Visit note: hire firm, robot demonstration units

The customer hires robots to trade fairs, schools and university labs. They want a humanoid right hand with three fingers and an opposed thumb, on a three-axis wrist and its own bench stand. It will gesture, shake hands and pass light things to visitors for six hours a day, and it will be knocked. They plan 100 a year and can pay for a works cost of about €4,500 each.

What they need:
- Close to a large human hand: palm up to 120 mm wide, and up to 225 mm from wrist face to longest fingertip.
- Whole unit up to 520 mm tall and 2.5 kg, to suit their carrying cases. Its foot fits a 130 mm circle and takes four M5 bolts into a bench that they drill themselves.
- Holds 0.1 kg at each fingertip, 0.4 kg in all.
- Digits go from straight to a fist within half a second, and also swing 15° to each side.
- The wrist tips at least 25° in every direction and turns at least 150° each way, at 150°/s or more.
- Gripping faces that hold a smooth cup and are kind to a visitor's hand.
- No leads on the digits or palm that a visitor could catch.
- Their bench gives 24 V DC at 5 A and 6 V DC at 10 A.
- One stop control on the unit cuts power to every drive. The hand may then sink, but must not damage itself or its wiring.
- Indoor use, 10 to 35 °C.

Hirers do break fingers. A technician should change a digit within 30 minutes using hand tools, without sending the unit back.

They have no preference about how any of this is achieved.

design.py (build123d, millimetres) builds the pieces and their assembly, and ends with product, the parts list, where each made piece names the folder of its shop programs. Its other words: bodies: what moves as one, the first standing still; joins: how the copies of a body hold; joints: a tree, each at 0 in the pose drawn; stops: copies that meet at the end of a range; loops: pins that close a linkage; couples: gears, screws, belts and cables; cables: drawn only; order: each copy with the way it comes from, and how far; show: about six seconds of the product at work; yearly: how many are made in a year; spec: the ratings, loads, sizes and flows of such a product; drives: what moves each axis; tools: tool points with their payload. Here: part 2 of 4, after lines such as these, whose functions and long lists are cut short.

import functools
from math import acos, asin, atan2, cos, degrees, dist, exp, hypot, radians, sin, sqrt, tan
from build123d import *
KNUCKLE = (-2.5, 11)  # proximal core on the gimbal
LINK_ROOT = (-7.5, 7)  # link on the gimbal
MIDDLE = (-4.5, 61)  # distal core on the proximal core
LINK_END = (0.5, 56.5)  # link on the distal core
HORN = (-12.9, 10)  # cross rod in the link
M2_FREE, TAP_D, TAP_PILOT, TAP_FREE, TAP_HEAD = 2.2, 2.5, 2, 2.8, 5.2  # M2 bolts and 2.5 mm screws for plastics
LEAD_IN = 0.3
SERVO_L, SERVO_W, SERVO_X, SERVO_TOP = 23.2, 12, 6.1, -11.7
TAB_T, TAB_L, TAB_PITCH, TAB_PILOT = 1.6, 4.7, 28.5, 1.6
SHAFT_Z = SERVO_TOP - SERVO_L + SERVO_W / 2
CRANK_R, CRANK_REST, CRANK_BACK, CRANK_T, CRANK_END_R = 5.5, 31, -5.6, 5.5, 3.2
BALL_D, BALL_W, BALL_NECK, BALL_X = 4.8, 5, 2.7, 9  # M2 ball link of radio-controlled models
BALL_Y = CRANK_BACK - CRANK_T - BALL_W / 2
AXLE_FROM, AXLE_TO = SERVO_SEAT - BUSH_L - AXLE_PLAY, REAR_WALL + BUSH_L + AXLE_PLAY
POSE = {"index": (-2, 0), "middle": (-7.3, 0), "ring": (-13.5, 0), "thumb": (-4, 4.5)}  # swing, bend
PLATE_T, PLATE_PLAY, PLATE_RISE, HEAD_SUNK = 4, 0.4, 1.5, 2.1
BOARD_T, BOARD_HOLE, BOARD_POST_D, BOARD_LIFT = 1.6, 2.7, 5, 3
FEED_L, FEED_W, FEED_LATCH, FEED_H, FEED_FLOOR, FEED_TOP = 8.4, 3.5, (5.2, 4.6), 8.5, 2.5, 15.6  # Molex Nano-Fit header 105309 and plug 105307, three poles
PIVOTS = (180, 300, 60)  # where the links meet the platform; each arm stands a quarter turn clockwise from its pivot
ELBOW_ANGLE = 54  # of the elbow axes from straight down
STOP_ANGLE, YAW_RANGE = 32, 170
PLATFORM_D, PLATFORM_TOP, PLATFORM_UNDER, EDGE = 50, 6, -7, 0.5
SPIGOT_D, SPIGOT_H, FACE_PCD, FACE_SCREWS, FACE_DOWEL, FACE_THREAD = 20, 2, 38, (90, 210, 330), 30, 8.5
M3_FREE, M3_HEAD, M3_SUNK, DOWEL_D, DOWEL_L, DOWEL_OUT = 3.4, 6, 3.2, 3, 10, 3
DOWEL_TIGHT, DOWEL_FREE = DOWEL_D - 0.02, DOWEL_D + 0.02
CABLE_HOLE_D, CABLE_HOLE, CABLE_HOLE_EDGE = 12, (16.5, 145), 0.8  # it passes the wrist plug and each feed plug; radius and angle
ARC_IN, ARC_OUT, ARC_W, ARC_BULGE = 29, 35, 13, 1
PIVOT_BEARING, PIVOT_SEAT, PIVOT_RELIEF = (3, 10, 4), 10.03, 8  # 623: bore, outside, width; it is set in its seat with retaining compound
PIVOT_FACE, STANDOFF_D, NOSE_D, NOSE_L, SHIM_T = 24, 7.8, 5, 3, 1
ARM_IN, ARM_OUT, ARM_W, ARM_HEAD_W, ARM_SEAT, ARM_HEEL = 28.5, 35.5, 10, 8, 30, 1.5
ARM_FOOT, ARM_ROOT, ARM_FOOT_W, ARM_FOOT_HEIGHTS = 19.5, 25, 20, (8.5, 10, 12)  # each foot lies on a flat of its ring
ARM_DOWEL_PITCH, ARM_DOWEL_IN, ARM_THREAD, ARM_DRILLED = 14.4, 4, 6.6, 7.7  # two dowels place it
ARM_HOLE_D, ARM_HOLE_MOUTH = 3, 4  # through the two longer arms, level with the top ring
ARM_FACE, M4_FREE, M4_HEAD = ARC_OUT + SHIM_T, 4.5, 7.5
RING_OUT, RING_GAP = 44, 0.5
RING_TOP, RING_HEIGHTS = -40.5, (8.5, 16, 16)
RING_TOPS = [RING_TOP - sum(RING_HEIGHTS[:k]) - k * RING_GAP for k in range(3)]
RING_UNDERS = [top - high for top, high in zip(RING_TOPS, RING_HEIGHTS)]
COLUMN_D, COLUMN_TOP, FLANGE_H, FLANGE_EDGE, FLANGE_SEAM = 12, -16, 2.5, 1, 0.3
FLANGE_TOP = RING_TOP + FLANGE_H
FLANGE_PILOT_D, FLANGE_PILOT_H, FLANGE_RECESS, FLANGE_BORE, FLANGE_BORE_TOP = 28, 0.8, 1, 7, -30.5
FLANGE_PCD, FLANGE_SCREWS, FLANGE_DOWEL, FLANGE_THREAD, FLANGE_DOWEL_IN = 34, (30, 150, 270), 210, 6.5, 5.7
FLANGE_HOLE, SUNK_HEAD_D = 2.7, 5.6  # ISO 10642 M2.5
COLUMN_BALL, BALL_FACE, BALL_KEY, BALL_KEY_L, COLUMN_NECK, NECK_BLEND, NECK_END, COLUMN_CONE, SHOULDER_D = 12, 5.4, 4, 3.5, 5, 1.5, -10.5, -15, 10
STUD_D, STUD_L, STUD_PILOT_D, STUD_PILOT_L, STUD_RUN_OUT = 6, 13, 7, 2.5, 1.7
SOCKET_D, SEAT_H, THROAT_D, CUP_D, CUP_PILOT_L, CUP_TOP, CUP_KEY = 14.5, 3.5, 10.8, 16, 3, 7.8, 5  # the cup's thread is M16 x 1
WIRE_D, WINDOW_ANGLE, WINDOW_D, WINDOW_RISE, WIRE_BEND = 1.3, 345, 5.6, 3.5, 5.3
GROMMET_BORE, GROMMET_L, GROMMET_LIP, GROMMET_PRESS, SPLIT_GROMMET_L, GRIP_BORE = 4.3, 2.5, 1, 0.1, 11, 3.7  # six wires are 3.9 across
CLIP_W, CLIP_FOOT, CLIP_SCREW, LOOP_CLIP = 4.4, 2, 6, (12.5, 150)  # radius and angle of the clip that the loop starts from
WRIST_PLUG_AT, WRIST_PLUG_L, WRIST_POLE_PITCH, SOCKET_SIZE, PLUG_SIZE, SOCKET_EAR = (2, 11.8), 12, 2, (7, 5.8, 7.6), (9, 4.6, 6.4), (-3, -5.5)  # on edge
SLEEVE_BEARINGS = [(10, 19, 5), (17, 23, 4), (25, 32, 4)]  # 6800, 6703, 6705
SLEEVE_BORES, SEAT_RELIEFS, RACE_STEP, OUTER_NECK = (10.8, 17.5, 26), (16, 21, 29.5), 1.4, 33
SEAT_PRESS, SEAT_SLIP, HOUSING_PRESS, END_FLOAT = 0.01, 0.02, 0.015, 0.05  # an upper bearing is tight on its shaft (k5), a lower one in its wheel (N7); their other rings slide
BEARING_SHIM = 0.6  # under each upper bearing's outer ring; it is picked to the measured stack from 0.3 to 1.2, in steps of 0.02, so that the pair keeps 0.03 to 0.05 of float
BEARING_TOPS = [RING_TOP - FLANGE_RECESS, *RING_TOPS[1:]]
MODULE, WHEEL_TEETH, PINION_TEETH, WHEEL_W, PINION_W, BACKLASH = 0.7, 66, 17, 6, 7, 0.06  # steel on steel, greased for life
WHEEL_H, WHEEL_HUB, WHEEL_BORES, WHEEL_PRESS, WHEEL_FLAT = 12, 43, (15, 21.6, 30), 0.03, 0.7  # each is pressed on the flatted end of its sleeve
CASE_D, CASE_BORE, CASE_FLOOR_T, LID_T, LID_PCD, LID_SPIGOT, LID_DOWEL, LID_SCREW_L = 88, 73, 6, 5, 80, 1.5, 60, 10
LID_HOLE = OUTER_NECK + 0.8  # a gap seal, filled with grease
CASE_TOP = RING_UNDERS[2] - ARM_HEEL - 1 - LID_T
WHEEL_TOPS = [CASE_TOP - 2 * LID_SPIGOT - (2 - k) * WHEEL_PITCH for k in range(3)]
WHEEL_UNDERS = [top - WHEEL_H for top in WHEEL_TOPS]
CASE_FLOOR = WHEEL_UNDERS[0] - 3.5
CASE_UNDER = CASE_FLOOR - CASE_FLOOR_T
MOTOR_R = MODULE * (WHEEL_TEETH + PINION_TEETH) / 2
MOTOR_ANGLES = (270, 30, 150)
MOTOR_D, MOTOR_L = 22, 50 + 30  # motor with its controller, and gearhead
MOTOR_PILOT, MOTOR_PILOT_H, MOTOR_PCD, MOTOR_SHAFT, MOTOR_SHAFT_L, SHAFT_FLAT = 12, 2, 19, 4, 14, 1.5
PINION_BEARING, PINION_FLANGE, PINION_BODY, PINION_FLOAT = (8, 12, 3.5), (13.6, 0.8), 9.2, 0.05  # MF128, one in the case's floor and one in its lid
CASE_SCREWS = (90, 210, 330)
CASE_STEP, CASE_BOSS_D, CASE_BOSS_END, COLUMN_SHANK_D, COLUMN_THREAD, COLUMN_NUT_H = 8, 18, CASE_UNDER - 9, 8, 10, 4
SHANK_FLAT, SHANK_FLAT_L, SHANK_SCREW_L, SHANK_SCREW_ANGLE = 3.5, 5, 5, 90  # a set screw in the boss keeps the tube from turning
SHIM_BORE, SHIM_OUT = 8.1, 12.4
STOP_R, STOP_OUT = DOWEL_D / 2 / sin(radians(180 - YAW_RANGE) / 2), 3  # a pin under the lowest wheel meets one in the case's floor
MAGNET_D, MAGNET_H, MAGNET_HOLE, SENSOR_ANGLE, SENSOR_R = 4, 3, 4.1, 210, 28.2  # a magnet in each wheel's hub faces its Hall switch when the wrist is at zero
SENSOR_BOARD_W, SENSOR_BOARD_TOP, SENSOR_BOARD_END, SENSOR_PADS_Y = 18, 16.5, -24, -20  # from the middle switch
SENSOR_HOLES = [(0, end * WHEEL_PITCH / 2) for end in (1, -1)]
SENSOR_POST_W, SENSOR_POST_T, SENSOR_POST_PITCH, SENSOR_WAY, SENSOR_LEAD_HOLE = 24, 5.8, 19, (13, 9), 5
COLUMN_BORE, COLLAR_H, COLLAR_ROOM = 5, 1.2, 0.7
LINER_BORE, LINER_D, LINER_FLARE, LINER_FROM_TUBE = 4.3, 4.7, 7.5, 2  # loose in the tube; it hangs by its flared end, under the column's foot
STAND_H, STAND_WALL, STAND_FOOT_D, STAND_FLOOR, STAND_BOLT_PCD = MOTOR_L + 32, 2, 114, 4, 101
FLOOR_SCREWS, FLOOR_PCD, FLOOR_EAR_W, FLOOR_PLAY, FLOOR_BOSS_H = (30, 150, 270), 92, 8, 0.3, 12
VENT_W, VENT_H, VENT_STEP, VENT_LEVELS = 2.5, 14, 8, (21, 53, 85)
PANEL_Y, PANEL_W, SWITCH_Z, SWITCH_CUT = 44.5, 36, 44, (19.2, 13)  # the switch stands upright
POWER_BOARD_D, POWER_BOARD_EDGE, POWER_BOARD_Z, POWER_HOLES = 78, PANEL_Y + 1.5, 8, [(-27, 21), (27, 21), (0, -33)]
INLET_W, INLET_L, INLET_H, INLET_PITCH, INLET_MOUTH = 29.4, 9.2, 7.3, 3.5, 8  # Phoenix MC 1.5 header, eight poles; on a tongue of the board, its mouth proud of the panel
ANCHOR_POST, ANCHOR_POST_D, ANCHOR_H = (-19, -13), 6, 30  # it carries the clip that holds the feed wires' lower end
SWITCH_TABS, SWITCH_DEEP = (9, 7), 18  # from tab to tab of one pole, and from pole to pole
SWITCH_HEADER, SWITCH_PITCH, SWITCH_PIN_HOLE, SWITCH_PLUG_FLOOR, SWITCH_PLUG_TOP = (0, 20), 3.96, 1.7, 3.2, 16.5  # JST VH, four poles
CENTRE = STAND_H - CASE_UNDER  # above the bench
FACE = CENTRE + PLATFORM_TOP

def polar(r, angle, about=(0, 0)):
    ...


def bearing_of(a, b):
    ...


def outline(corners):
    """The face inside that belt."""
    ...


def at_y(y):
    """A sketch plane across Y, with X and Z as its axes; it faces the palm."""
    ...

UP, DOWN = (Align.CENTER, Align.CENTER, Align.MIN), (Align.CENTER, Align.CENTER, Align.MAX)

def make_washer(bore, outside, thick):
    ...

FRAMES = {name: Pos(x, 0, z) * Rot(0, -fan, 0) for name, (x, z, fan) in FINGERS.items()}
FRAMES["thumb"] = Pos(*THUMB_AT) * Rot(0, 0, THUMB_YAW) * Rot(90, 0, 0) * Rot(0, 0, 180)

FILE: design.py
def make_feed_plug():
    with BuildPart() as plug:
        with Locations((0, 0, FEED_FLOOR)):
            Box(FEED_L - 0.98, FEED_W - 0.98, FEED_H - FEED_FLOOR, align=UP)
        with Locations((0, 0, FEED_H)):
            Box(FEED_L, FEED_W, FEED_TOP - FEED_H, align=UP)
        with BuildSketch(Plane.YZ):  # latch
            root, out = -FEED_W / 2, 0.5 - FEED_LATCH[1]
            Polygon((root, FEED_H + 1), (root, FEED_H + 3), (out + 1, FEED_H + 3), (out + 1, FEED_TOP - 1), (out, FEED_TOP - 1), (out, FEED_FLOOR + 1), (out + 1, FEED_FLOOR + 1), (out + 1, FEED_H + 1), align=None)
        extrude(amount=FEED_LATCH[0] / 2 - 1, both=True)
    return plug.part


def make_switch_header():
    """It stands on z = 0 over its pins, the ramp for the plug's latch toward Y."""
    with BuildPart() as header:
        with Locations((0, -1.4, 0)):
            Box(4 * SWITCH_PITCH, 6.8, SWITCH_PLUG_FLOOR, align=UP)
        with Locations((0, 2.85, 0)):
            Box(3 * SWITCH_PITCH + 1.5, 1.7, 9.4, align=UP)
        with GridLocations(SWITCH_PITCH, 1, 4, 1):
            Box(1.14, 1.14, 10.9, align=UP)
    return header.part


def make_switch_plug():
    with BuildPart() as plug:
        with Locations((0, -1.4, SWITCH_PLUG_FLOOR)):
            Box(4 * SWITCH_PITCH, 6.6, SWITCH_PLUG_TOP - SWITCH_PLUG_FLOOR, align=UP)
        with BuildSketch(Plane.YZ):  # latch
            Polygon((1.9, 10), (3.8, 10), (3.8, 6), (5, 6), (5, SWITCH_PLUG_TOP), (3.8, SWITCH_PLUG_TOP), (3.8, 12), (1.9, 12), align=None)
        extrude(amount=3, both=True)
        with GridLocations(SWITCH_PITCH, 1, 4, 1):
            Box(1.12, 1.12, 11.5, align=UP, mode=Mode.SUBTRACT)
    return plug.part


# ---------------------------------------------------------------- made pieces of the wrist
def turn_profile(points):
    """Revolves (r, z) about Z, inside a BuildPart."""
    with BuildSketch(Plane.XZ) as section:
        Polygon(*points, align=None)
    revolve(section.sketch, axis=Axis.Z)


def radial(angle, r, z):
    """A plane at that place whose Z points away from the wrist's axis."""
    return Plane(origin=(*polar(r, angle), z), x_dir=(*polar(1, angle + 90), 0), z_dir=(*polar(1, angle), 0))


def tapped_hole(plane, d, pitch, thread, drilled):
    """A blind thread below the plane, with the tap drill's hole beyond it."""
    with Locations(plane):
        Cylinder(d / 2, thread, align=DOWN, mode=Mode.SUBTRACT)
        Cylinder((d - pitch) / 2, drilled, align=DOWN, mode=Mode.SUBTRACT)


def mouth_r(z):
    """The platform's mouth is the cone that the column's neck lies on at the stop."""
    return COLUMN_NECK / 2 / cos(radians(STOP_ANGLE)) - z * tan(radians(STOP_ANGLE))


SPIGOT_TOP, CUP_THREAD_END = PLATFORM_TOP + SPIGOT_H, CUP_PILOT_L  # the platform's thread has its full form down to the cup's plain pilot
PLATFORM_MOUTH = [(mouth_r(PLATFORM_UNDER), PLATFORM_UNDER), (THROAT_D / 2, (mouth_r(0) - THROAT_D / 2) / tan(radians(STOP_ANGLE)))]
PLATFORM_SOCKET = [((CUP_D - 1) / 2, CUP_THREAD_END - 1.5), (SOCKET_D / 2, CUP_THREAD_END - 1.5 - LEAD_IN), (SOCKET_D / 2, -SEAT_H)]
PLATFORM_RIM = [(PLATFORM_D / 2 - 2 * EDGE, PLATFORM_UNDER), (PLATFORM_D / 2, PLATFORM_UNDER + 2 * EDGE), (PLATFORM_D / 2, PLATFORM_TOP - EDGE), (PLATFORM_D / 2 - EDGE, PLATFORM_TOP),
                (SPIGOT_D / 2, PLATFORM_TOP), (SPIGOT_D / 2, PLATFORM_TOP + SPIGOT_H - EDGE), (SPIGOT_D / 2 - EDGE, PLATFORM_TOP + SPIGOT_H)]
PIVOT_THREAD, PIVOT_DRILLED, PIVOT_POCKET = 7, 9, STANDOFF_D + 0.1


def make_platform():
    with BuildPart() as platform:
        thread = [(CUP_D / 2, SPIGOT_TOP), (CUP_D / 2, CUP_THREAD_END), ((CUP_D - 1) / 2, CUP_THREAD_END)]
        turn_profile([*PLATFORM_RIM, *thread, *PLATFORM_SOCKET, (THROAT_D / 2, -SEAT_H), *PLATFORM_MOUTH[::-1]])
        for angle in PIVOTS:
            with Locations(radial(angle, PIVOT_FACE, 0)):
                Cylinder(PIVOT_POCKET / 2, 2, align=UP, mode=Mode.SUBTRACT)
            tapped_hole(radial(angle, PIVOT_FACE, 0), 3, 0.5, PIVOT_THREAD, PIVOT_DRILLED)
        for angle in FACE_SCREWS:
            tapped_hole(Plane((*polar(FACE_PCD / 2, angle), PLATFORM_TOP)), 3, 0.5, FACE_THREAD, FACE_THREAD + 1.5)
        with Locations(Plane((*polar(*CABLE_HOLE), PLATFORM_UNDER), z_dir=(0, 0, -1))):
            CounterSinkHole(CABLE_HOLE_D / 2, CABLE_HOLE_D / 2 + CABLE_HOLE_EDGE, PLATFORM_TOP - PLATFORM_UNDER, 90)
        with Locations((*polar(FACE_PCD / 2, FACE_DOWEL), 0)):
            Hole(DOWEL_TIGHT / 2)
    return platform.part


SEAT_R = (SOCKET_D - SEAT_SLIP) / 2
SEAT_RIM = [(SEAT_R - LEAD_IN, -SEAT_H), (SEAT_R, LEAD_IN - SEAT_H), (SEAT_R, 0)]
CUP_RIM = [(SEAT_R - LEAD_IN, 0), (SEAT_R, LEAD_IN), (SEAT_R, CUP_PILOT_L), (CUP_D / 2, CUP_PILOT_L + CUP_D / 2 - SEAT_R), (CUP_D / 2, CUP_TOP)]


def make_ball_seat():
    """The ring under the ball, which keeps the platform from lifting off."""
    with BuildPart() as seat:
        turn_profile([(THROAT_D / 2, -SEAT_H), *SEAT_RIM, (THROAT_D / 2, 0)])
        Sphere(COLUMN_BALL / 2, mode=Mode.SUBTRACT)
    return seat.part


def make_ball_cup():
    """It bears on the ball from above, and clamps the seat; the ball is greased through its key's hole."""
    with BuildPart() as cup:
        turn_profile([(0, 0), *CUP_RIM, (0, CUP_TOP)])
        Sphere(COLUMN_BALL / 2, mode=Mode.SUBTRACT)
        with BuildSketch():
            RegularPolygon(CUP_KEY / 2, 6, major_radius=False)
        extrude(amount=CUP_TOP, mode=Mode.SUBTRACT)
    return cup.part


ARC_FLAT_IN, ARC_FLAT_OUT = sqrt((ARC_IN + ARC_BULGE) ** 2 - ARC_IN**2), sqrt((ARC_OUT + ARC_BULGE) ** 2 - ARC_OUT**2)


def arc_outline(end=0.0):
    """The curved link seen along Z, symmetric about X; its square ends lie so far past the eyes' axes."""
    with BuildSketch() as plan:
        with BuildLine():
            side = [(ARC_IN, ARC_FLAT_IN), (ARC_IN, -end), (ARC_OUT, -end), (ARC_OUT, ARC_FLAT_OUT)]
            low = [polar(hypot(*p), bearing_of((0, 0), p) - 45) for p in side]
            high = [(x, -y) for x, y in low]
            Polyline(low)
            Polyline(high)
            ThreePointArc(low[0], (ARC_IN + ARC_BULGE, 0), high[0])
            ThreePointArc(low[-1], (ARC_OUT + ARC_BULGE, 0), high[-1])
        make_face()
    return plan.sketch.face()


def make_curved_link():
    """A quarter circle about Z, with an eye 45 degrees to each side of X."""
    with BuildPart() as link:
        extrude(arc_outline(), amount=ARC_W / 2, both=True)
        with Locations(radial(-45, ARC_OUT, 0), radial(45, ARC_OUT, 0)):
            Cylinder(ARC_W / 2, ARC_OUT - ARC_IN, align=DOWN)
            CounterBoreHole(PIVOT_RELIEF / 2, PIVOT_SEAT / 2, PIVOT_BEARING[2], ARC_OUT - ARC_IN + 1)
            Cone(PIVOT_SEAT / 2, PIVOT_SEAT / 2 + LEAD_IN, LEAD_IN, align=DOWN, mode=Mode.SUBTRACT)
    return link.part


STANDOFF_L = ARC_OUT - PIVOT_BEARING[2] - PIVOT_FACE
STANDOFF_BORE = 3.2
STANDOFF_RIM = [(NOSE_D / 2, STANDOFF_L), (NOSE_D / 2, STANDOFF_L - NOSE_L), (STANDOFF_D / 2 - 1, STANDOFF_L - NOSE_L), (STANDOFF_D / 2, STANDOFF_L - NOSE_L - 1), (STANDOFF_D / 2, LEAD_IN), (STANDOFF_D / 2 - LEAD_IN, 0)]


def make_pivot_standoff():
    with BuildPart() as standoff:
        turn_profile([(STANDOFF_BORE / 2, STANDOFF_L), *STANDOFF_RIM, (STANDOFF_BORE / 2, 0)])
    return standoff.part


ELBOW_WAY = polar(1, ELBOW_ANGLE - 90)  # (r, z)
ELBOW = (ARM_FACE * ELBOW_WAY[0], ARM_FACE * ELBOW_WAY[1])
ARM_SCREW_Z = [under + high / 2 for under, high in zip(RING_UNDERS, ARM_FOOT_HEIGHTS)]
ARM_DOWELS = [(side * ARM_DOWEL_PITCH / 2, 0) for side in (1, -1)]


def arm_outline(k):
    """Side view (r, z) of the arm on ring k."""
    under, low, high = RING_UNDERS[k], polar(-ARM_HEAD_W / 2, ELBOW_ANGLE, ELBOW), polar(ARM_HEAD_W / 2, ELBOW_ANGLE, ELBOW)
    heel, top, bend = under - ARM_HEEL, under + ARM_FOOT_HEIGHTS[k], ARM_IN - ARM_ROOT
    return [(ARM_FOOT, under, 0), (ARM_ROOT, under, 0), (ARM_ROOT + 2 * ARM_HEEL, heel, 0), (ARM_OUT - 1, heel + 1, 1), (ARM_OUT - 2, high[1] - 4.5, 2), (*high, 0), (*low, 0),
            (ARM_ROOT, low[1] - 5.5, -bend), (ARM_ROOT, top + bend, -bend), (ARM_FOOT, top, 0)]


def make_arm(k):
    """Standing on the X axis."""
    with BuildPart() as arm:
        with BuildSketch(Plane.XZ):
            add(outline(arm_outline(k)))
        extrude(amount=ARM_W / 2, both=True)
        with BuildSketch(radial(0, ARM_FOOT, ARM_SCREW_Z[k])):  # foot
            Rectangle(ARM_FOOT_W, ARM_FOOT_HEIGHTS[k])
            with Locations(*ARM_DOWELS):
                Circle(DOWEL_TIGHT / 2, mode=Mode.SUBTRACT)
        extrude(amount=ARM_ROOT - ARM_FOOT)
        with Locations(radial(0, ARM_OUT, ARM_SCREW_Z[k])):
            CounterBoreHole(M4_FREE / 2, M4_HEAD / 2, ARM_OUT - ARM_SEAT, ARM_OUT)
        if k:
            with Locations(radial(0, ARM_OUT, ARM_SCREW_Z[0])):
                CounterSinkHole(ARM_HOLE_D / 2, ARM_HOLE_MOUTH / 2, ARM_OUT - ARM_IN, 90)
        with Locations(Plane(origin=(ELBOW[0], 0, ELBOW[1]), z_dir=(-ELBOW_WAY[0], 0, -ELBOW_WAY[1]))):
            Hole(1.5, 15)
    return arm.part


def make_short_arm():
    return make_arm(0)


def make_middle_arm():
    return make_arm(1)


def make_long_arm():
    return make_arm(2)


def tooth_outline(teeth):
    """Involute teeth, the first on X."""
    pitch = MODULE * teeth / 2
    base, root, tip = pitch * cos(radians(20)), pitch - 1.25 * MODULE, pitch + MODULE
    involute = lambda r: degrees(tan(acos(base / r)) - acos(base / r)) if r > base else 0
    half = lambda r: 90 / teeth - degrees(BACKLASH / 2 / pitch) + involute(pitch) - involute(r)
    start, edges = max(base, root), []
    for k in range(teeth):
        at = lambda r, side, step=0: polar(r, 360 * (k + step) / teeth + side * half(r))
        for side in (-1, 1):
            edges.append(Edge.make_three_point_arc(at(start, side), at(pitch, side), at(tip, side)))
            if start > root:
                edges.append(Edge.make_line(at(root, side), at(start, side)))
        edges += [Edge.make_line(at(tip, -1), at(tip, 1)), Edge.make_line(at(root, 1), at(root, -1, 1))]
    return Face(Wire(edges))


def cut_teeth(teeth, z, width):
    with BuildSketch(Plane.XY.offset(z)) as gaps:
        Circle(MODULE * teeth)
        add(tooth_outline(teeth), mode=Mode.SUBTRACT)
    extrude(gaps.sketch, amount=width, mode=Mode.SUBTRACT)


WHEEL_TIP = MODULE * (WHEEL_TEETH + 2) / 2
WHEEL_SEATS = [top + (RING_GAP - END_FLOAT) * (k < 2) for k, top in enumerate(WHEEL_TOPS)]  # the shoulders that the wheels are pressed against
SLEEVE_ENDS = [under + size[2] + RING_GAP for under, size in zip(WHEEL_UNDERS, SLEEVE_BEARINGS)]
MAGNET_Z = [top - (WHEEL_H - WHEEL_W) / 2 for top in WHEEL_TOPS]
MAGNET_ANGLES = [(SENSOR_ANGLE - pivot + 90) % 360 for pivot in PIVOTS]  # from each ring's arm


def bearing_seat(k, z, inward, tight=0.0, shim=0.0):
    """(r, z) from the mouth at z of the seat for sleeve bearing k to its floor."""
    r, width = (SLEEVE_BEARINGS[k][1] - tight) / 2, SLEEVE_BEARINGS[k][2] + shim
    return [(r + LEAD_IN, z), (r, z + inward * LEAD_IN), (r, z + inward * width)]


def wheel_seat(k):
    return bearing_seat(k, WHEEL_UNDERS[k], 1, HOUSING_PRESS)


def sleeve_outside(k):
    """(r, z) of sleeve k from the top of its ring down to its end."""
    r, top, under, edge = RING_OUT / 2, RING_TOPS[k], RING_UNDERS[k], LEAD_IN if k == 0 else EDGE
    ring, shaft, end = [(r - edge, top), (r, top - edge), (r, under + EDGE), (r - EDGE, under)], [(OUTER_NECK / 2, under)], (WHEEL_BORES[k] + WHEEL_PRESS) / 2
    if k < 2:
        bore, _, width = SLEEVE_BEARINGS[k + 1]
        step, tight, seat = (bore + RACE_STEP) / 2, (bore + SEAT_PRESS) / 2, RING_TOPS[k + 1]
        shaft = [(step, under), (step, seat), (tight, seat), (tight, seat - width), ((bore - SEAT_SLIP) / 2, seat - width - LEAD_IN)]
    return [*ring, *shaft, (shaft[-1][0], WHEEL_SEATS[k]), (end, WHEEL_SEATS[k]), (end, SLEEVE_ENDS[k] + LEAD_IN), (end - LEAD_IN, SLEEVE_ENDS[k])]


def sleeve_inside(k):
    """(r, z) from the top of its ring down to its bore; the shim on the seat's floor touches the bearing's outer ring only. The top ring centres the column's foot."""
    seat = bearing_seat(k, BEARING_TOPS[k], -1, shim=BEARING_SHIM)
    floor, recess = seat[-1][1], [(FLANGE_PILOT_D / 2 + LEAD_IN, RING_TOP), (FLANGE_PILOT_D / 2, RING_TOP - LEAD_IN), (FLANGE_PILOT_D / 2, BEARING_TOPS[0])] * (k == 0)
    return [*recess, *seat, (SEAT_RELIEFS[k] / 2, floor), (SEAT_RELIEFS[k] / 2, floor - RING_GAP), (SLEEVE_BORES[k] / 2, floor - RING_GAP)]


def flange_holes(heading):
    """The places of the flange's screws and of its dowel, for a piece whose X points that way."""
    return [polar(FLANGE_PCD / 2, angle - heading) for angle in FLANGE_SCREWS], polar(FLANGE_PCD / 2, FLANGE_DOWEL - heading)


def make_sleeve(k):
    """A ring and its hollow shaft in one; the arm's seat is on X."""
    with BuildPart() as sleeve:
        turn_profile([*sleeve_outside(k), (SLEEVE_BORES[k] / 2, SLEEVE_ENDS[k]), *sleeve_inside(k)[::-1]])
        seat = radial(0, ARM_FOOT, ARM_SCREW_Z[k])
        with Locations(seat):  # flat for the arm's foot
            Box(RING_OUT, ARM_FOOT_HEIGHTS[k] + 2 * EDGE, 5, align=UP, mode=Mode.SUBTRACT)
            with Locations(*ARM_DOWELS):
                Hole(DOWEL_FREE / 2, ARM_DOWEL_IN + 0.3)
                Hole((DOWEL_D - 0.2) / 2, ARM_DOWEL_IN + 0.9)
        tapped_hole(seat, 4, 0.7, ARM_THREAD + (k == 2), ARM_DRILLED)
        with Locations((WHEEL_BORES[k] / 2 - WHEEL_FLAT, 0, WHEEL_SEATS[k])):  # flat for the wheel
            Box(2, RING_OUT, WHEEL_H, align=(Align.MIN, Align.CENTER, Align.MAX), mode=Mode.SUBTRACT)
        if k == 0:
            screws, dowel = flange_holes(PIVOTS[0] - 90)
            for at in screws:
                tapped_hole(Plane((*at, RING_TOP)), TAP_D, 0.45, FLANGE_THREAD, RING_HEIGHTS[0])
            with Locations((*dowel, RING_TOP)):
                Hole(DOWEL_TIGHT / 2, FLANGE_DOWEL_IN + 0.3)
                Hole((DOWEL_D - 0.2) / 2, FLANGE_DOWEL_IN + 0.9)
    return sleeve.part


def make_inner_sleeve():
    return make_sleeve(0)


def make_middle_sleeve():
    return make_sleeve(1)


def make_outer_sleeve():
    return make_sleeve(2)


def wheel_outside(k):
    """(r, z) of wheel k from its top down; the lower two have a collar under the inner ring of the bearing above them."""
    top, teeth = WHEEL_TOPS[k], WHEEL_UNDERS[k] + WHEEL_W
    collar = [((SLEEVE_BEARINGS[k + 1][0] + RACE_STEP) / 2, z) for z in (WHEEL_SEATS[k], top)] if k < 2 else []
    return [*collar, (WHEEL_HUB / 2, top), (WHEEL_HUB / 2, teeth), (WHEEL_TIP, teeth), (WHEEL_TIP, WHEEL_UNDERS[k])]


def make_wheel(k):
    """It holds its sleeve's lower bearing."""
    with BuildPart() as wheel:
        seat = wheel_seat(k)
        turn_profile([*wheel_outside(k), *seat, (0, seat[-1][1]), (0, WHEEL_SEATS[k])])
        with BuildSketch(Plane.XY.offset(seat[-1][1])):  # bore with a flat
            Circle(WHEEL_BORES[k] / 2)
            with Locations((WHEEL_BORES[k] / 2 - WHEEL_FLAT, 0)):
                Rectangle(2, RING_OUT, align=(Align.MIN, Align.CENTER), mode=Mode.SUBTRACT)
        extrude(amount=WHEEL_H, mode=Mode.SUBTRACT)
        cut_teeth(WHEEL_TEETH, WHEEL_UNDERS[k], WHEEL_W)
        with Locations(radial(MAGNET_ANGLES[k], WHEEL_HUB / 2, MAGNET_Z[k])):
            Hole(MAGNET_HOLE / 2, MAGNET_H)
        if k == 0:
            with Locations((STOP_R, 0, WHEEL_TOPS[k])):
                Hole(DOWEL_TIGHT / 2)
    return wheel.part


def make_inner_wheel():
    return make_wheel(0)


def make_middle_wheel():
    return make_wheel(1)


def make_outer_wheel():
    return make_wheel(2)


LID_TOP, LID_UNDER, LID_PILOT = CASE_TOP + LID_T, CASE_TOP - LID_SPIGOT, CASE_BORE / 2 - 0.02
PINION_BORE, PINION_FLAT, PINION_TIP, PINION_RELIEF = MOTOR_SHAFT + 0.02, SHAFT_FLAT + 0.01, MODULE * (PINION_TEETH + 2) / 2, 4.5
PINION_SEAT_L = PINION_BEARING[2] - PINION_FLANGE[1]
PINION_FROM, PINION_TO, PINION_SOCKET_TO = CASE_FLOOR - PINION_SEAT_L, LID_UNDER + PINION_SEAT_L, CASE_UNDER + MOTOR_SHAFT_L
PINION_TEETH_Z = [under - (PINION_W - WHEEL_W) / 2 for under in WHEEL_UNDERS]


def pinion_outside(k):
    """(r, z) from the lower journal up."""
    journal, body, teeth = (PINION_BEARING[0] - SEAT_SLIP / 2) / 2, PINION_BODY / 2, PINION_TEETH_Z[k]
    low, high = CASE_FLOOR + PINION_FLANGE[1], LID_UNDER - PINION_FLANGE[1] - PINION_FLOAT
    return [(journal - LEAD_IN, PINION_FROM), (journal, PINION_FROM + LEAD_IN), (journal, low), (body, low), (body, teeth), (PINION_TIP, teeth),
            (PINION_TIP, teeth + PINION_W), (body, teeth + PINION_W), (body, high), (journal, high), (journal, PINION_TO - LEAD_IN), (journal - LEAD_IN, PINION_TO)]


def make_pinion(k):
    """A hollow shaft between two bearings, its teeth level with wheel k; the motor's flatted shaft slides into it and gives it torque only."""
    with BuildPart() as pinion:
        turn_profile([*pinion_outside(k), (PINION_RELIEF / 2, PINION_TO), (PINION_RELIEF / 2, PINION_SOCKET_TO), (PINION_BORE / 2, PINION_SOCKET_TO), (PINION_BORE / 2, PINION_FROM)])
        with Locations((PINION_FLAT, 0, PINION_FROM)):  # the bore's flat
            Box(1, 3, PINION_SOCKET_TO - PINION_FROM, align=(Align.MIN, Align.CENTER, Align.MIN))
        cut_teeth(PINION_TEETH, PINION_TEETH_Z[k], PINION_W)
    return pinion.part


def make_low_pinion():
    return make_pinion(0)


def make_middle_pinion():
    return make_pinion(1)


def make_high_pinion():
    return make_pinion(2)


BALL_R = COLUMN_BALL / 2 - 0.03
BLEND_CENTRE = (COLUMN_NECK / 2 + NECK_BLEND, -sqrt((BALL_R + NECK_BLEND) ** 2 - (COLUMN_NECK / 2 + NECK_BLEND) ** 2))
BALL_RIM = (sqrt(BALL_R**2 - BALL_FACE**2), BALL_FACE)

STUD_END, STUD_PILOT_R, STUD_PILOT_END = COLUMN_TOP - STUD_L, (STUD_PILOT_D - SEAT_SLIP) / 2, COLUMN_TOP - STUD_PILOT_L
STUD_THREAD_TOP = STUD_PILOT_END - STUD_RUN_OUT
COLUMN_SHANK = [(COLUMN_NECK / 2, NECK_END), (SHOULDER_D / 2, COLUMN_CONE), (SHOULDER_D / 2, COLUMN_TOP), (STUD_PILOT_R, COLUMN_TOP), (STUD_PILOT_R, STUD_PILOT_END + EDGE),
                (STUD_D / 2, STUD_PILOT_END), (STUD_D / 2, STUD_END + EDGE), (STUD_D / 2 - EDGE, STUD_END)]


def make_column():
    """The column's head: a ball stud, M6, that goes through the platform's seat from above."""
    with BuildPart() as column:
        with BuildSketch(Plane.XZ):
            with BuildLine():
                blend = polar(BALL_R, bearing_of((0, 0), BLEND_CENTRE))
                ThreePointArc(BALL_RIM, (BALL_R, 0), blend)
                RadiusArc(blend, (COLUMN_NECK / 2, BLEND_CENTRE[1]), -NECK_BLEND)
                Polyline((COLUMN_NECK / 2, BLEND_CENTRE[1]), *COLUMN_SHANK, (0, STUD_END), (0, BALL_FACE), BALL_RIM)
            make_face()
        revolve(axis=Axis.Z)
        with BuildSketch(Plane.XY.offset(BALL_FACE)):  # socket for the key, with room for the broach's chips under it
            RegularPolygon(BALL_KEY / 2, 6, major_radius=False)
        extrude(amount=-BALL_KEY_L, mode=Mode.SUBTRACT)
        with Locations((0, 0, BALL_FACE - BALL_KEY_L)):
            Cylinder(BALL_KEY / 2 - 0.01, 1, align=DOWN, mode=Mode.SUBTRACT)
    return column.part


COLUMN_END, TUBE_COLLAR, TUBE_SHOULDER = CASE_BOSS_END - COLUMN_THREAD, BEARING_TOPS[0], WHEEL_UNDERS[0] - END_FLOAT
TUBE_TIGHT, TUBE_SLIP, TUBE_SEAT_END, TUBE_TOP = SLEEVE_BEARINGS[0][0] + SEAT_PRESS, SLEEVE_BEARINGS[0][0] - SEAT_SLIP, TUBE_COLLAR - SLEEVE_BEARINGS[0][2], TUBE_COLLAR + COLLAR_H
TUBE_OUTSIDE = [(COLUMN_D / 2, TUBE_TOP), (COLUMN_D / 2, TUBE_COLLAR), (TUBE_TIGHT / 2, TUBE_COLLAR), (TUBE_TIGHT / 2, TUBE_SEAT_END), (TUBE_SLIP / 2, TUBE_SEAT_END - LEAD_IN),
                (TUBE_SLIP / 2, TUBE_SHOULDER + LEAD_IN), (TUBE_SLIP / 2 - LEAD_IN / 2, TUBE_SHOULDER), (COLUMN_SHANK_D / 2, TUBE_SHOULDER), (COLUMN_SHANK_D / 2, COLUMN_END + EDGE), (COLUMN_SHANK_D / 2 - EDGE, COLUMN_END)]
SHANK_SCREW_Z = (CASE_UNDER + CASE_BOSS_END) / 2


def make_column_tube():
    """The sleeves' axle and the wires' way. Its end is threaded M8 x 1, and the nuts draw its shoulder onto the column shim, so that no bearing is clamped."""
    with BuildPart() as tube:
        bore = COLUMN_BORE / 2
        turn_profile([*TUBE_OUTSIDE, (bore + LEAD_IN, COLUMN_END), (bore, COLUMN_END + LEAD_IN), (bore, TUBE_TOP - EDGE), (bore + EDGE, TUBE_TOP)])
        with Locations(radial(0, SHANK_FLAT, SHANK_SCREW_Z)):  # flat for the set screw
            Box(COLUMN_D, SHANK_FLAT_L, 2, align=UP, mode=Mode.SUBTRACT)
    return tube.part


WINDOW_Z, COLLAR_ROOF, PILOT_UNDER, PILOT_R = FLANGE_TOP + WINDOW_RISE, TUBE_TOP + COLLAR_ROOM, RING_TOP - FLANGE_PILOT_H, (FLANGE_PILOT_D - SEAT_SLIP) / 2
FOOT_ABOVE = [(COLUMN_D / 2 - EDGE, COLUMN_TOP), (COLUMN_D / 2, COLUMN_TOP - EDGE), (COLUMN_D / 2, FLANGE_TOP), (RING_OUT / 2 - FLANGE_EDGE, FLANGE_TOP), (RING_OUT / 2, FLANGE_TOP - FLANGE_EDGE)]
FOOT_BELOW = [(PILOT_R - LEAD_IN, PILOT_UNDER), (PILOT_R, PILOT_UNDER + LEAD_IN), (PILOT_R, RING_TOP), (ARM_FOOT - LEAD_IN, RING_TOP), (ARM_FOOT - LEAD_IN, RING_TOP + FLANGE_SEAM), (RING_OUT / 2, RING_TOP + FLANGE_SEAM)]
FOOT_ROOF = [(COLUMN_D / 2 + LEAD_IN, PILOT_UNDER), (COLUMN_D / 2 + LEAD_IN, COLLAR_ROOF)]
FOOT_PILOT = [(STUD_PILOT_D / 2 + LEAD_IN, COLUMN_TOP), (STUD_PILOT_D / 2, COLUMN_TOP - LEAD_IN), (STUD_PILOT_D / 2, STUD_THREAD_TOP)]
WINDOW_CLIP_X = COLUMN_D / 2 + GROMMET_LIP + CLIP_W / 2  # against the grommet's flange
FLANGE_CLIPS = [Pos(WINDOW_CLIP_X, 0, FLANGE_TOP), Pos(*polar(*LOOP_CLIP), FLANGE_TOP) * Rot(0, 0, LOOP_CLIP[1] + 90)]
FLANGE_SOCKET = Pos(*WRIST_PLUG_AT, FLANGE_TOP) * Rot(0, 0, 180)
CLIP_HOLES = [*[clip * Pos(0, -CLIP_SCREW) for clip in FLANGE_CLIPS], FLANGE_SOCKET * Pos(*SOCKET_EAR)]
COLUMN_SHIM_T = TUBE_SHOULDER - CASE_FLOOR


def make_column_foot():
    """The column's stem on a flange that is screwed to the top ring; the wires' window is on X."""
    with BuildPart() as foot:
        bore = [(STUD_D / 2, STUD_THREAD_TOP), (STUD_D / 2, FLANGE_BORE_TOP), (FLANGE_BORE / 2, FLANGE_BORE_TOP), (FLANGE_BORE / 2, COLLAR_ROOF)]
        turn_profile([*FOOT_ABOVE, *FOOT_BELOW[::-1], *FOOT_ROOF, *bore[::-1], *FOOT_PILOT[::-1]])
        with Locations(radial(0, 0, WINDOW_Z)):
            Cylinder(WINDOW_D / 2, COLUMN_D, align=UP, mode=Mode.SUBTRACT)
        screws, dowel = flange_holes(WINDOW_ANGLE)
        with Locations(*[(*at, FLANGE_TOP) for at in screws]):
            CounterSinkHole(FLANGE_HOLE / 2, SUNK_HEAD_D / 2, FLANGE_H, 90)
        with Locations((*dowel, FLANGE_TOP)):
            Hole(DOWEL_FREE / 2)
        with Locations(*CLIP_HOLES):  # tapped M2
            Hole(1)
    return foot.part


def make_column_shim():
    return make_washer(SHIM_BORE, SHIM_OUT, COLUMN_SHIM_T)


MOTOR_SCREWS = [polar(MOTOR_PCD / 2, angle + turn, polar(MOTOR_R, angle)) for angle in MOTOR_ANGLES for turn in (90, 270)]
SENSOR_POST_SCREWS = [polar(side * SENSOR_POST_PITCH / 2, SENSOR_ANGLE + 90, polar(SENSOR_R + SENSOR_POST_T / 2, SENSOR_ANGLE)) for side in (1, -1)]
SENSOR_LEAD_AT, STOP_AT = polar(SENSOR_R + SENSOR_LEAD_HOLE / 2, SENSOR_ANGLE), polar(STOP_R, PIVOTS[0] + 90)
STAND_BORE, STAND_SCREW_Z, STAND_THREAD = CASE_D - 2 * STAND_WALL, CASE_FLOOR_T / 2, 7  # the stand's screws go in from the side, so high above the case's underside
CASE_PILOT, CASE_HOLE, MOTOR_HOLE = STAND_BORE / 2 - 0.15, COLUMN_SHANK_D + 0.02, MOTOR_PILOT + 0.01
CASE_RIM = [(CASE_BOSS_D / 2, CASE_BOSS_END), (CASE_BOSS_D / 2, CASE_UNDER), (CASE_PILOT - EDGE, CASE_UNDER), (CASE_PILOT, CASE_UNDER + EDGE), (CASE_PILOT, CASE_UNDER + CASE_STEP), (CASE_D / 2, CASE_UNDER + CASE_STEP), (CASE_D / 2, CASE_TOP)]
CASE_ROOM = [(CASE_BORE / 2 + EDGE, CASE_TOP), (CASE_BORE / 2, CASE_TOP - EDGE), (CASE_BORE / 2, CASE_FLOOR)]
LID_RIM = [(LID_PILOT - EDGE, LID_UNDER), (LID_PILOT, LID_UNDER + EDGE), (LID_PILOT, CASE_TOP), (CASE_D / 2, CASE_TOP), (CASE_D / 2, LID_TOP - EDGE), (CASE_D / 2 - EDGE, LID_TOP)]
LID_THREAD, LID_DOWEL_IN, LID_SEAT = LID_SCREW_L - 0.8, DOWEL_L - DOWEL_OUT, PINION_BEARING[1] - SEAT_PRESS


def make_gear_case():
    with BuildPart() as case:
        turn_profile([(CASE_HOLE / 2, CASE_BOSS_END), *CASE_RIM, *CASE_ROOM, (CASE_HOLE / 2, CASE_FLOOR)])
        with BuildSketch(Plane.XY.offset(CASE_UNDER)):  # holes in the floor; each motor's pilot and its pinion's lower bearing share one bore
            for places, d in (([polar(MOTOR_R, angle) for angle in MOTOR_ANGLES], MOTOR_HOLE), (MOTOR_SCREWS, M2_FREE), (SENSOR_POST_SCREWS, TAP_FREE), ([SENSOR_LEAD_AT], SENSOR_LEAD_HOLE), ([STOP_AT], DOWEL_TIGHT)):
                with Locations(*places):
                    Circle(d / 2)
        extrude(amount=CASE_FLOOR_T, mode=Mode.SUBTRACT)
        for angle in CASE_SCREWS:
            tapped_hole(Plane((*polar(LID_PCD / 2, angle), CASE_TOP)), 3, 0.5, LID_THREAD, LID_THREAD + 1.5)
            tapped_hole(radial(angle + 30, CASE_PILOT, CASE_UNDER + STAND_SCREW_Z), 3, 0.5, STAND_THREAD, STAND_THREAD + 1)
        with Locations((*polar(LID_PCD / 2, LID_DOWEL), CASE_TOP)):
            Hole(DOWEL_TIGHT / 2, LID_DOWEL_IN + 0.3)
            Hole((DOWEL_D - 0.2) / 2, LID_DOWEL_IN + 0.9)
        with Locations(radial(SHANK_SCREW_ANGLE, CASE_BOSS_D / 2, SHANK_SCREW_Z)):
            Hole(1.5, CASE_BOSS_D / 2)
    return case.part


def make_case_lid():
    with BuildPart() as lid:
        turn_profile([(LID_HOLE / 2, LID_UNDER), *LID_RIM, (LID_HOLE / 2, LID_TOP)])
        with Locations(*[(*polar(LID_PCD / 2, angle), LID_TOP) for angle in CASE_SCREWS]):
            CounterBoreHole(M3_FREE / 2, M3_HEAD / 2, M3_SUNK)
        with Locations((*polar(LID_PCD / 2, LID_DOWEL), LID_TOP)):
            Hole(DOWEL_FREE / 2)
        with Locations(*[Plane((*polar(MOTOR_R, angle), LID_UNDER), z_dir=(0, 0, -1)) for angle in MOTOR_ANGLES]):  # seats of the pinions' upper bearings
            Hole(LID_SEAT / 2, PINION_BEARING[2])
            Cone(LID_SEAT / 2, LID_SEAT / 2 + LEAD_IN, LEAD_IN, align=DOWN, mode=Mode.SUBTRACT)
    return lid.part


def make_sensor_post():
    """It stands on the case's floor, its face toward the wheels at x = 0."""
    with BuildPart() as post:
        level = MAGNET_Z[1] - CASE_FLOOR
        Box(SENSOR_POST_T, SENSOR_POST_W, level + SENSOR_BOARD_TOP - 3, align=(Align.MIN, Align.CENTER, Align.MIN))
        Box(3 * SENSOR_POST_T, *SENSOR_WAY, align=UP, mode=Mode.SUBTRACT)  # way for the lead
        with Locations(*[(SENSOR_POST_T / 2, side * SENSOR_POST_PITCH / 2, 0) for side in (1, -1)]):
            Cylinder(TAP_PILOT / 2, 7, align=UP, mode=Mode.SUBTRACT)
        with Locations(*[Plane((0, x, level + z), z_dir=(-1, 0, 0)) for x, z in SENSOR_HOLES]):
            Hole(TAP_PILOT / 2)
    return post.part


def make_sensor_board():
    """The middle of its three Hall switches is at the origin."""
    with BuildPart() as board:
        with BuildSketch():
            with Locations((0, (SENSOR_BOARD_TOP + SENSOR_BOARD_END) / 2)):
                RectangleRounded(SENSOR_BOARD_W, SENSOR_BOARD_TOP - SENSOR_BOARD_END, 1)
            with Locations(*SENSOR_HOLES):
                Circle(BOARD_HOLE / 2, mode=Mode.SUBTRACT)
        extrude(amount=BOARD_T)
    return board.part


def floor_outline(grow=0.0):
    """A disc with three ears, and a tongue under the inlet."""
    with BuildSketch() as plan:
        Circle(STAND_BORE / 2 - FLOOR_PLAY + grow)
        with PolarLocations(FLOOR_PCD / 4, 3, FLOOR_SCREWS[0]):
            SlotCenterToCenter(FLOOR_PCD / 2, FLOOR_EAR_W + 2 * grow)
        Rectangle(INLET_W + 2 * grow, POWER_BOARD_EDGE + grow, align=(Align.CENTER, Align.MIN))
    return plan.sketch


def make_stand_floor():
    """It carries the power board, and drops out with it."""
    with BuildPart() as floor:
        extrude(floor_outline(), amount=STAND_FLOOR)
        with Locations((0, POWER_BOARD_EDGE)):  # this rib bears the board's tongue, and shuts the panel below it
            Box(INLET_W, 2 * STAND_WALL, POWER_BOARD_Z, align=(Align.CENTER, Align.MAX, Align.MIN))
        with Locations(*POWER_HOLES):
            Cylinder(3, POWER_BOARD_Z, align=UP)
            with Locations((0, 0, POWER_BOARD_Z)):
                Hole(TAP_PILOT / 2, 7)
        with Locations(ANCHOR_POST):
            Cylinder(ANCHOR_POST_D / 2, ANCHOR_H, align=UP)
            with Locations((0, 0, ANCHOR_H)):
                Hole(TAB_PILOT / 2, 7)
        with Locations(*[Plane((*polar(FLOOR_PCD / 2, angle), 0), z_dir=(0, 0, -1)) for angle in FLOOR_SCREWS]):
            CounterBoreHole(TAP_FREE / 2, TAP_HEAD / 2, HEAD_SUNK + 0.2)
    return floor.part


def make_stand():
    """On the bench at z = 0; switch and inlet are on its back."""
    with BuildPart() as stand:
        r, bore, board_top = CASE_D / 2, STAND_BORE / 2, POWER_BOARD_Z + BOARD_T
        turn_profile([(0, 0), (STAND_FOOT_D / 2 - EDGE, 0), (STAND_FOOT_D / 2, EDGE), (STAND_FOOT_D / 2, STAND_FLOOR - 1), (STAND_FOOT_D / 2 - 1, STAND_FLOOR), (r + 2, STAND_FLOOR), (r, STAND_FLOOR + 2),
                      (r, STAND_H + CASE_STEP), (0, STAND_H + CASE_STEP)])
        with BuildSketch(Plane.YZ):  # flat panel
            Polygon((0, 0), (PANEL_Y, 0), (PANEL_Y, SWITCH_Z + 12), (PANEL_Y - 8, SWITCH_Z + 20), (0, SWITCH_Z + 20), align=None)
        extrude(amount=PANEL_W / 2, both=True)
        with PolarLocations(FLOOR_PCD / 2, 3, FLOOR_SCREWS[0]):
            Cylinder(FLOOR_EAR_W / 2 + 2.5, FLOOR_BOSS_H, align=UP)
            Cylinder(TAP_PILOT / 2, FLOOR_BOSS_H - 1, align=UP, mode=Mode.SUBTRACT)
        extrude(floor_outline(FLOOR_PLAY - 0.05), amount=STAND_FLOOR, mode=Mode.SUBTRACT)
        Cylinder(bore, 2 * STAND_H, align=UP, mode=Mode.SUBTRACT)
        with Locations(*[radial(side + k * VENT_STEP, r, z) for side in (0, 180) for k in range(-2, 3) for z in VENT_LEVELS]):  # vents
            Box(VENT_W, VENT_H, 4 * STAND_WALL, mode=Mode.SUBTRACT)
        with Locations(*[radial(angle + 30, r, STAND_H + STAND_SCREW_Z) for angle in CASE_SCREWS]):
            Hole(M3_FREE / 2, 2 * STAND_WALL)
        with BuildSketch(at_y(PANEL_Y)):
            with Locations((0, SWITCH_Z)):
                Rectangle(*SWITCH_CUT, rotation=90)
        extrude(amount=9, mode=Mode.SUBTRACT)
        Box(INLET_W + 2 * FLOOR_PLAY, POWER_BOARD_EDGE + FLOOR_PLAY, board_top + INLET_H + 1.5, align=(Align.CENTER, Align.MIN, Align.MIN), mode=Mode.SUBTRACT)  # the inlet comes up this notch with the floor
        with PolarLocations(STAND_BOLT_PCD / 2, 4, 45):  # M5 bench bolts
            Hole(2.75)
    return stand.part


def make_power_board():
    with BuildPart() as board:
        with BuildSketch() as plan:
            Circle(POWER_BOARD_D / 2)
            Rectangle(INLET_W, POWER_BOARD_EDGE, align=(Align.CENTER, Align.MIN))  # the inlet's tongue
            fillet(plan.vertices().filter_by(lambda v: abs(abs(v.X) - INLET_W / 2) < 0.01), 1)
            with Locations(ANCHOR_POST):
                Circle(ANCHOR_POST_D / 2 + FLOOR_PLAY, mode=Mode.SUBTRACT)
            with Locations(SWITCH_HEADER):
                with GridLocations(SWITCH_PITCH, 1, 4, 1):
                    Circle(SWITCH_PIN_HOLE / 2, mode=Mode.SUBTRACT)
            with Locations(*POWER_HOLES):
                Circle(BOARD_HOLE / 2, mode=Mode.SUBTRACT)
        extrude(amount=BOARD_T)
    return board.part


# ---------------------------------------------------------------- bought pieces of the wrist
def make_motor_body():
    """The mounting face on z = 0."""
    with BuildPart() as motor:
        Cylinder(MOTOR_D / 2, MOTOR_L, align=DOWN)
        Cylinder(MOTOR_PILOT / 2, MOTOR_PILOT_H, align=UP)
        with Locations((0, 0, MOTOR_PILOT_H)):
            Hole(MOTOR_SHAFT / 2 + 0.03, 10)
        with GridLocations(1, MOTOR_PCD, 1, 2):
            Hole(1, 4.5)
    return motor.part


def make_motor_shaft():
    with BuildPart() as shaft:
        with Locations((0, 0, MOTOR_SHAFT_L)):
            Cylinder(MOTOR_SHAFT / 2, MOTOR_SHAFT_L + 7.9, align=DOWN)
        with Locations((SHAFT_FLAT + 1, 0, MOTOR_PILOT_H + 1)):
            Box(2, MOTOR_SHAFT, MOTOR_SHAFT_L, align=UP, mode=Mode.SUBTRACT)
    return shaft.part


def race_split(size):
    return size[0] + {PIVOT_BEARING: 2.2, SLEEVE_BEARINGS[0]: 2.6}.get(size, RACE_STEP + 0.4)


def make_race(bore, outside, width, edge):
    """A bearing's ring, chamfered on the diameter "edge"."""
    with BuildPart() as race:
        Cylinder(outside / 2, width, align=UP)
        Hole(bore / 2)
        chamfer(race.edges().filter_by(GeomType.CIRCLE).filter_by(lambda e: abs(e.radius - edge / 2) < 0.01), 0.2)
    return race.part


def make_inner_race(size):
    return make_race(size[0], race_split(size), size[2], size[0])


def make_outer_race(size):
    """With its balls and its shields, which lie below the faces."""
    with BuildPart() as race:
        add(make_race(race_split(size) + 0.06, size[1], size[2], size[1]))
        if size == PINION_BEARING:
            with Locations((0, 0, size[2] - PINION_FLANGE[1])):
                add(make_washer(size[1] - 1, *PINION_FLANGE))
        with Locations((0, 0, 0), (0, 0, size[2])):
            Cylinder(size[1] / 2 - 0.7, 0.5, mode=Mode.SUBTRACT)
    return race.part


def make_grommet(bore, hole, length, flange):
    """The flange lies on z = 0, the sleeve below it."""
    with BuildPart() as grommet:
        r, mouth = (hole + GROMMET_PRESS) / 2, min(1, (hole - bore) / 4)
        turn_profile([(bore / 2, GROMMET_LIP), (flange / 2, GROMMET_LIP), (flange / 2, 0), (r, 0), (r, -length), (bore / 2 + mouth, -length), (bore / 2, mouth - length)])
    return grommet.part


def make_cable_liner():
    with BuildPart() as liner:
        r, wall, end = LINER_D / 2, (LINER_D - LINER_BORE) / 2, COLUMN_END - LINER_FROM_TUBE
        turn_profile([(r - wall, end), (r, end), (r, TUBE_TOP - EDGE), (r + EDGE, TUBE_TOP), (LINER_FLARE / 2, TUBE_TOP), (LINER_FLARE / 2, TUBE_TOP + wall),
                      (r + EDGE - wall / 2, TUBE_TOP + wall), (r - wall, TUBE_TOP - EDGE + wall / 2)])
    return liner.part


def make_cable_clip():
    """A P-clip, screwed shut; it stands on z = 0, the wires along X."""
    with BuildPart() as clip:
        with BuildSketch(Plane.YZ):
            with Locations((0, WINDOW_RISE)):
                Circle(WINDOW_RISE - 0.1)
            Rectangle(CLIP_SCREW + CLIP_W / 2, CLIP_FOOT, align=(Align.MAX, Align.MIN))
            with Locations((0, WINDOW_RISE)):
                Circle(GRIP_BORE / 2, mode=Mode.SUBTRACT)
        extrude(amount=CLIP_W / 2, both=True)
        with Locations((0, -CLIP_SCREW)):
            Hole(M2_FREE / 2)
    return clip.part


def make_magnet():
    with BuildPart() as magnet:
        Cylinder(MAGNET_D / 2, MAGNET_H, align=UP)
    return magnet.part


def make_inlet():
    """It stands on z = 0 over its pins, the mouth toward Y."""
    with BuildPart() as inlet:
        with Locations((0, INLET_MOUTH - INLET_L / 2, 0)):
            Box(INLET_W, INLET_L, INLET_H, align=UP)
        with BuildSketch(at_y(INLET_MOUTH)):
            with Locations((0, INLET_H / 2)):
                Rectangle(INLET_W - 1.2, INLET_H - 2)
                with GridLocations(INLET_PITCH, 1, 8, 1):
                    Rectangle(0.8, 0.8, mode=Mode.SUBTRACT)
        extrude(amount=INLET_L - 2.2, mode=Mode.SUBTRACT)
    return inlet.part


def make_wrist_socket():
    """On edge on z = 0, with an ear for its screw; the wires come along X, and the plug goes into its far end."""
    with BuildPart() as socket:
        with Locations((-WRIST_PLUG_L / 2, 0, 0)):
            Box(*SOCKET_SIZE, align=(Align.MIN, Align.CENTER, Align.MIN))
        with BuildSketch():
            add(outline([(*SOCKET_EAR, CLIP_W / 2), (SOCKET_EAR[0], 0, CLIP_W / 2)]))
            with Locations(SOCKET_EAR):
                Circle(M2_FREE / 2, mode=Mode.SUBTRACT)
        extrude(amount=CLIP_FOOT)
        with Locations((WRIST_PLUG_L / 2, 0, SOCKET_SIZE[2] / 2)):
            Box(PLUG_SIZE[0], PLUG_SIZE[1] - 0.02, PLUG_SIZE[2] - 0.02, align=(Align.MAX, Align.CENTER, Align.CENTER), mode=Mode.SUBTRACT)
    return socket.part


def make_wrist_plug():
    """As it sits in its socket."""
    with BuildPart() as plug:
        with Locations((WRIST_PLUG_L / 2, 0, SOCKET_SIZE[2] / 2)):
            Box(*PLUG_SIZE, align=(Align.MAX, Align.CENTER, Align.CENTER))
        with BuildSketch(Plane.XY.offset(SOCKET_SIZE[2] / 2)):  # latch
            root, over = -PLUG_SIZE[1] / 2, -SOCKET_SIZE[1] / 2 - 0.05
            Polygon((5, root), (3, root), (3, over), (-0.5, over), (-0.5, over - 0.8), (5, over - 0.8), align=None)
        extrude(amount=1.5, both=True)
    return plug.part


def make_stop_switch():
    """The panel's face on z = 0; it rocks along X, and each pole's two tabs lie along X, on one side of the rib."""
    with BuildPart() as switch:
        Box(SWITCH_CUT[0] - 0.2, SWITCH_CUT[1] - 0.2, 12, align=DOWN)
        Box(21, 15, 2, align=UP)
        with BuildSketch(Plane.XZ):
            Polygon((-8, 2), (8, 2), (8, 5), (0, 3), (-8, 2.5), align=None)
        extrude(amount=5, both=True)
        with BuildSketch(Plane.YZ):  # snap barbs
            barb, wall = SWITCH_CUT[1] / 2 + 0.5, PANEL_Y - sqrt((STAND_BORE / 2) ** 2 - (SWITCH_CUT[1] / 2 + 0.5) ** 2) + 0.05
            Polygon((barb, -wall), (-barb, -wall), (0.7 - barb, -wall - 4), (barb - 0.7, -wall - 4), align=None)
        extrude(amount=2, both=True)
        with Locations((0, 0, -12)):
            Box(SWITCH_CUT[0] - 2, 1, 4, align=DOWN)
            with GridLocations(*SWITCH_TABS, 2, 2):
                Box(4.8, 0.8, SWITCH_DEEP - 12, align=DOWN)
    return switch.part


# ---------------------------------------------------------------- a digit's linkage
def turned(point, about, angle):
    return polar(dist(point, about), bearing_of(about, point) + angle, about)


def corner_angle(a, b, opposite):
    return degrees(acos((a * a + b * b - opposite * opposite) / (2 * a * b)))


def about_pin(pin, angle):
    return Pos(0, *pin) * Rot(angle, 0, 0) * Pos(0, -pin[0], -pin[1])


def facing(origin, z_dir, x_dir=None):
    return Plane(origin=origin, x_dir=x_dir, z_dir=z_dir).location


def spot(place, x=0, y=0, z=0):
    return (place * Pos(x, y, z)).position


def way(place, x, y, z):
    return spot(place, x, y, z) - place.position


PUSH_ROD_SPAN = dist((SERVO_X + CRANK_R * cos(radians(CRANK_REST)), BALL_Y, SHAFT_Z + CRANK_R * sin(radians(CRANK_REST))), (BALL_X, *HORN))
SIDES = (1, -1)
AXLE_ENDS = [facing((0, AXLE_TO, 0), (0, 1, 0)), facing((0, AXLE_FROM, 0), (0, -1, 0))]


class Digit:
    """Where each link of a digit lies, for a frame's place, a swing and a bend."""

    def __init__(self, name, frame, swing, bend):
        self.name, self.frame, self.swing, self.bend = name, frame, swing, bend
        middle = turned(MIDDLE, KNUCKLE, bend)
        link_turn = bearing_of(LINK_ROOT, middle) - corner_angle(dist(LINK_ROOT, LINK_END), dist(LINK_ROOT, middle), dist(MIDDLE, LINK_END)) - bearing_of(LINK_ROOT, LINK_END)
        curl = bearing_of(middle, turned(LINK_END, LINK_ROOT, link_turn)) - bearing_of(MIDDLE, LINK_END) - bend
        gimbal = Rot(0, swing, 0)
        link = gimbal * about_pin(LINK_ROOT, link_turn)
        self.gimbal, self.link = frame * gimbal, frame * link
        self.proximal = self.gimbal * about_pin(KNUCKLE, bend)
        self.distal = self.proximal * about_pin(MIDDLE, curl)
        self.cranks, self.lower_balls, self.upper_balls, self.lower_eyes, self.upper_eyes = [], [], [], [], []
        for side in SIDES:
            top = spot(link, side * BALL_X, *HORN)
            shaft, aim = (SERVO_X, SHAFT_Z), (side * top.X, top.Z)
            lift = bearing_of(shaft, aim) - corner_angle(CRANK_R, dist(shaft, aim), sqrt(PUSH_ROD_SPAN**2 - (top.Y - BALL_Y) ** 2))
            crank = facing((side * SERVO_X, CRANK_BACK, SHAFT_Z), (0, -1, 0), (side * cos(radians(lift)), 0, sin(radians(lift))))
            foot = spot(crank, CRANK_R, 0, CRANK_T + BALL_W / 2)
            rod = (top - foot).normalized()
            across = Vector(0, 1, 0).cross(rod).normalized()
            self.cranks.append(frame * crank)
            self.lower_balls.append(frame * crank * Pos(CRANK_R, 0, CRANK_T + BALL_W / 2))
            self.upper_balls.append(self.link * facing((side * BALL_X, *HORN), (side, 0, 0)))
            self.lower_eyes.append(frame * facing(foot, rod.cross(across), rod))
            self.upper_eyes.append(frame * facing(top, across, -rod))


# ---------------------------------------------------------------- the wrist's linkage
WRIST, HAND = Pos(0, 0, CENTRE), Pos(0, 0, FACE)
RINGS = [WRIST * Rot(0, 0, pivot - 90) for pivot in PIVOTS]
PIVOT_AXES = [WRIST * radial(pivot, 0, 0).location for pivot in PIVOTS]
ELBOW_AXES = [ring * facing((0, 0, 0), (ELBOW_WAY[0], 0, ELBOW_WAY[1])) for ring in RINGS]
ARCS = [facing(WRIST.position, way(p, 0, 0, 1).cross(way(e, 0, 0, 1)), way(p, 0, 0, 1)) * Rot(0, 0, 45) for p, e in zip(PIVOT_AXES, ELBOW_AXES)]
MOTORS = [WRIST * Rot(0, 0, angle) * Pos(MOTOR_R, 0, CASE_UNDER) for angle in MOTOR_ANGLES]  # each half a turn from its arm, where the wheel has a tooth
PINION_SEATS = [m * at for m in MOTORS for at in (Pos(0, 0, PINION_FROM - CASE_UNDER), Pos(0, 0, PINION_TO - CASE_UNDER) * Rot(180, 0, 0))]
SLEEVE_SEATS = [[WRIST * Pos(0, 0, z) for z in (BEARING_TOPS[k] - size[2], WHEEL_UNDERS[k])] for k, size in enumerate(SLEEVE_BEARINGS)]
ARM_FEET = [ring * radial(0, ARM_FOOT, z).location for ring, z in zip(RINGS, ARM_SCREW_Z)]
PIVOT_SEATS = [axis * Pos(0, 0, ARC_OUT - PIVOT_BEARING[2]) for axis in PIVOT_AXES + ELBOW_AXES]


PALM = "hand"
DIGITS = [Digit(name, HAND * frame, *POSE[name]) for name, frame in FRAMES.items()]
POWER_BOARD = Pos(0, 0, POWER_BOARD_Z)
COLUMN_FOOT = WRIST * Rot(0, 0, WINDOW_ANGLE)
WINDOW_AXIS = COLUMN_FOOT * radial(0, COLUMN_D / 2, WINDOW_Z).location
SENSOR_BOARD = WRIST * radial(SENSOR_ANGLE, SENSOR_R, MAGNET_Z[1]).location * Rot(0, 180, 0)
WRIST_PLUG = COLUMN_FOOT * FLANGE_SOCKET
CLIPS = [*[COLUMN_FOOT * clip for clip in FLANGE_CLIPS], Pos(*ANCHOR_POST, ANCHOR_H) * Rot(0, 0, -90) * Pos(0, CLIP_SCREW)]
SWITCH = facing((0, PANEL_Y, SWITCH_Z), (0, 1, 0), (0, 0, 1))
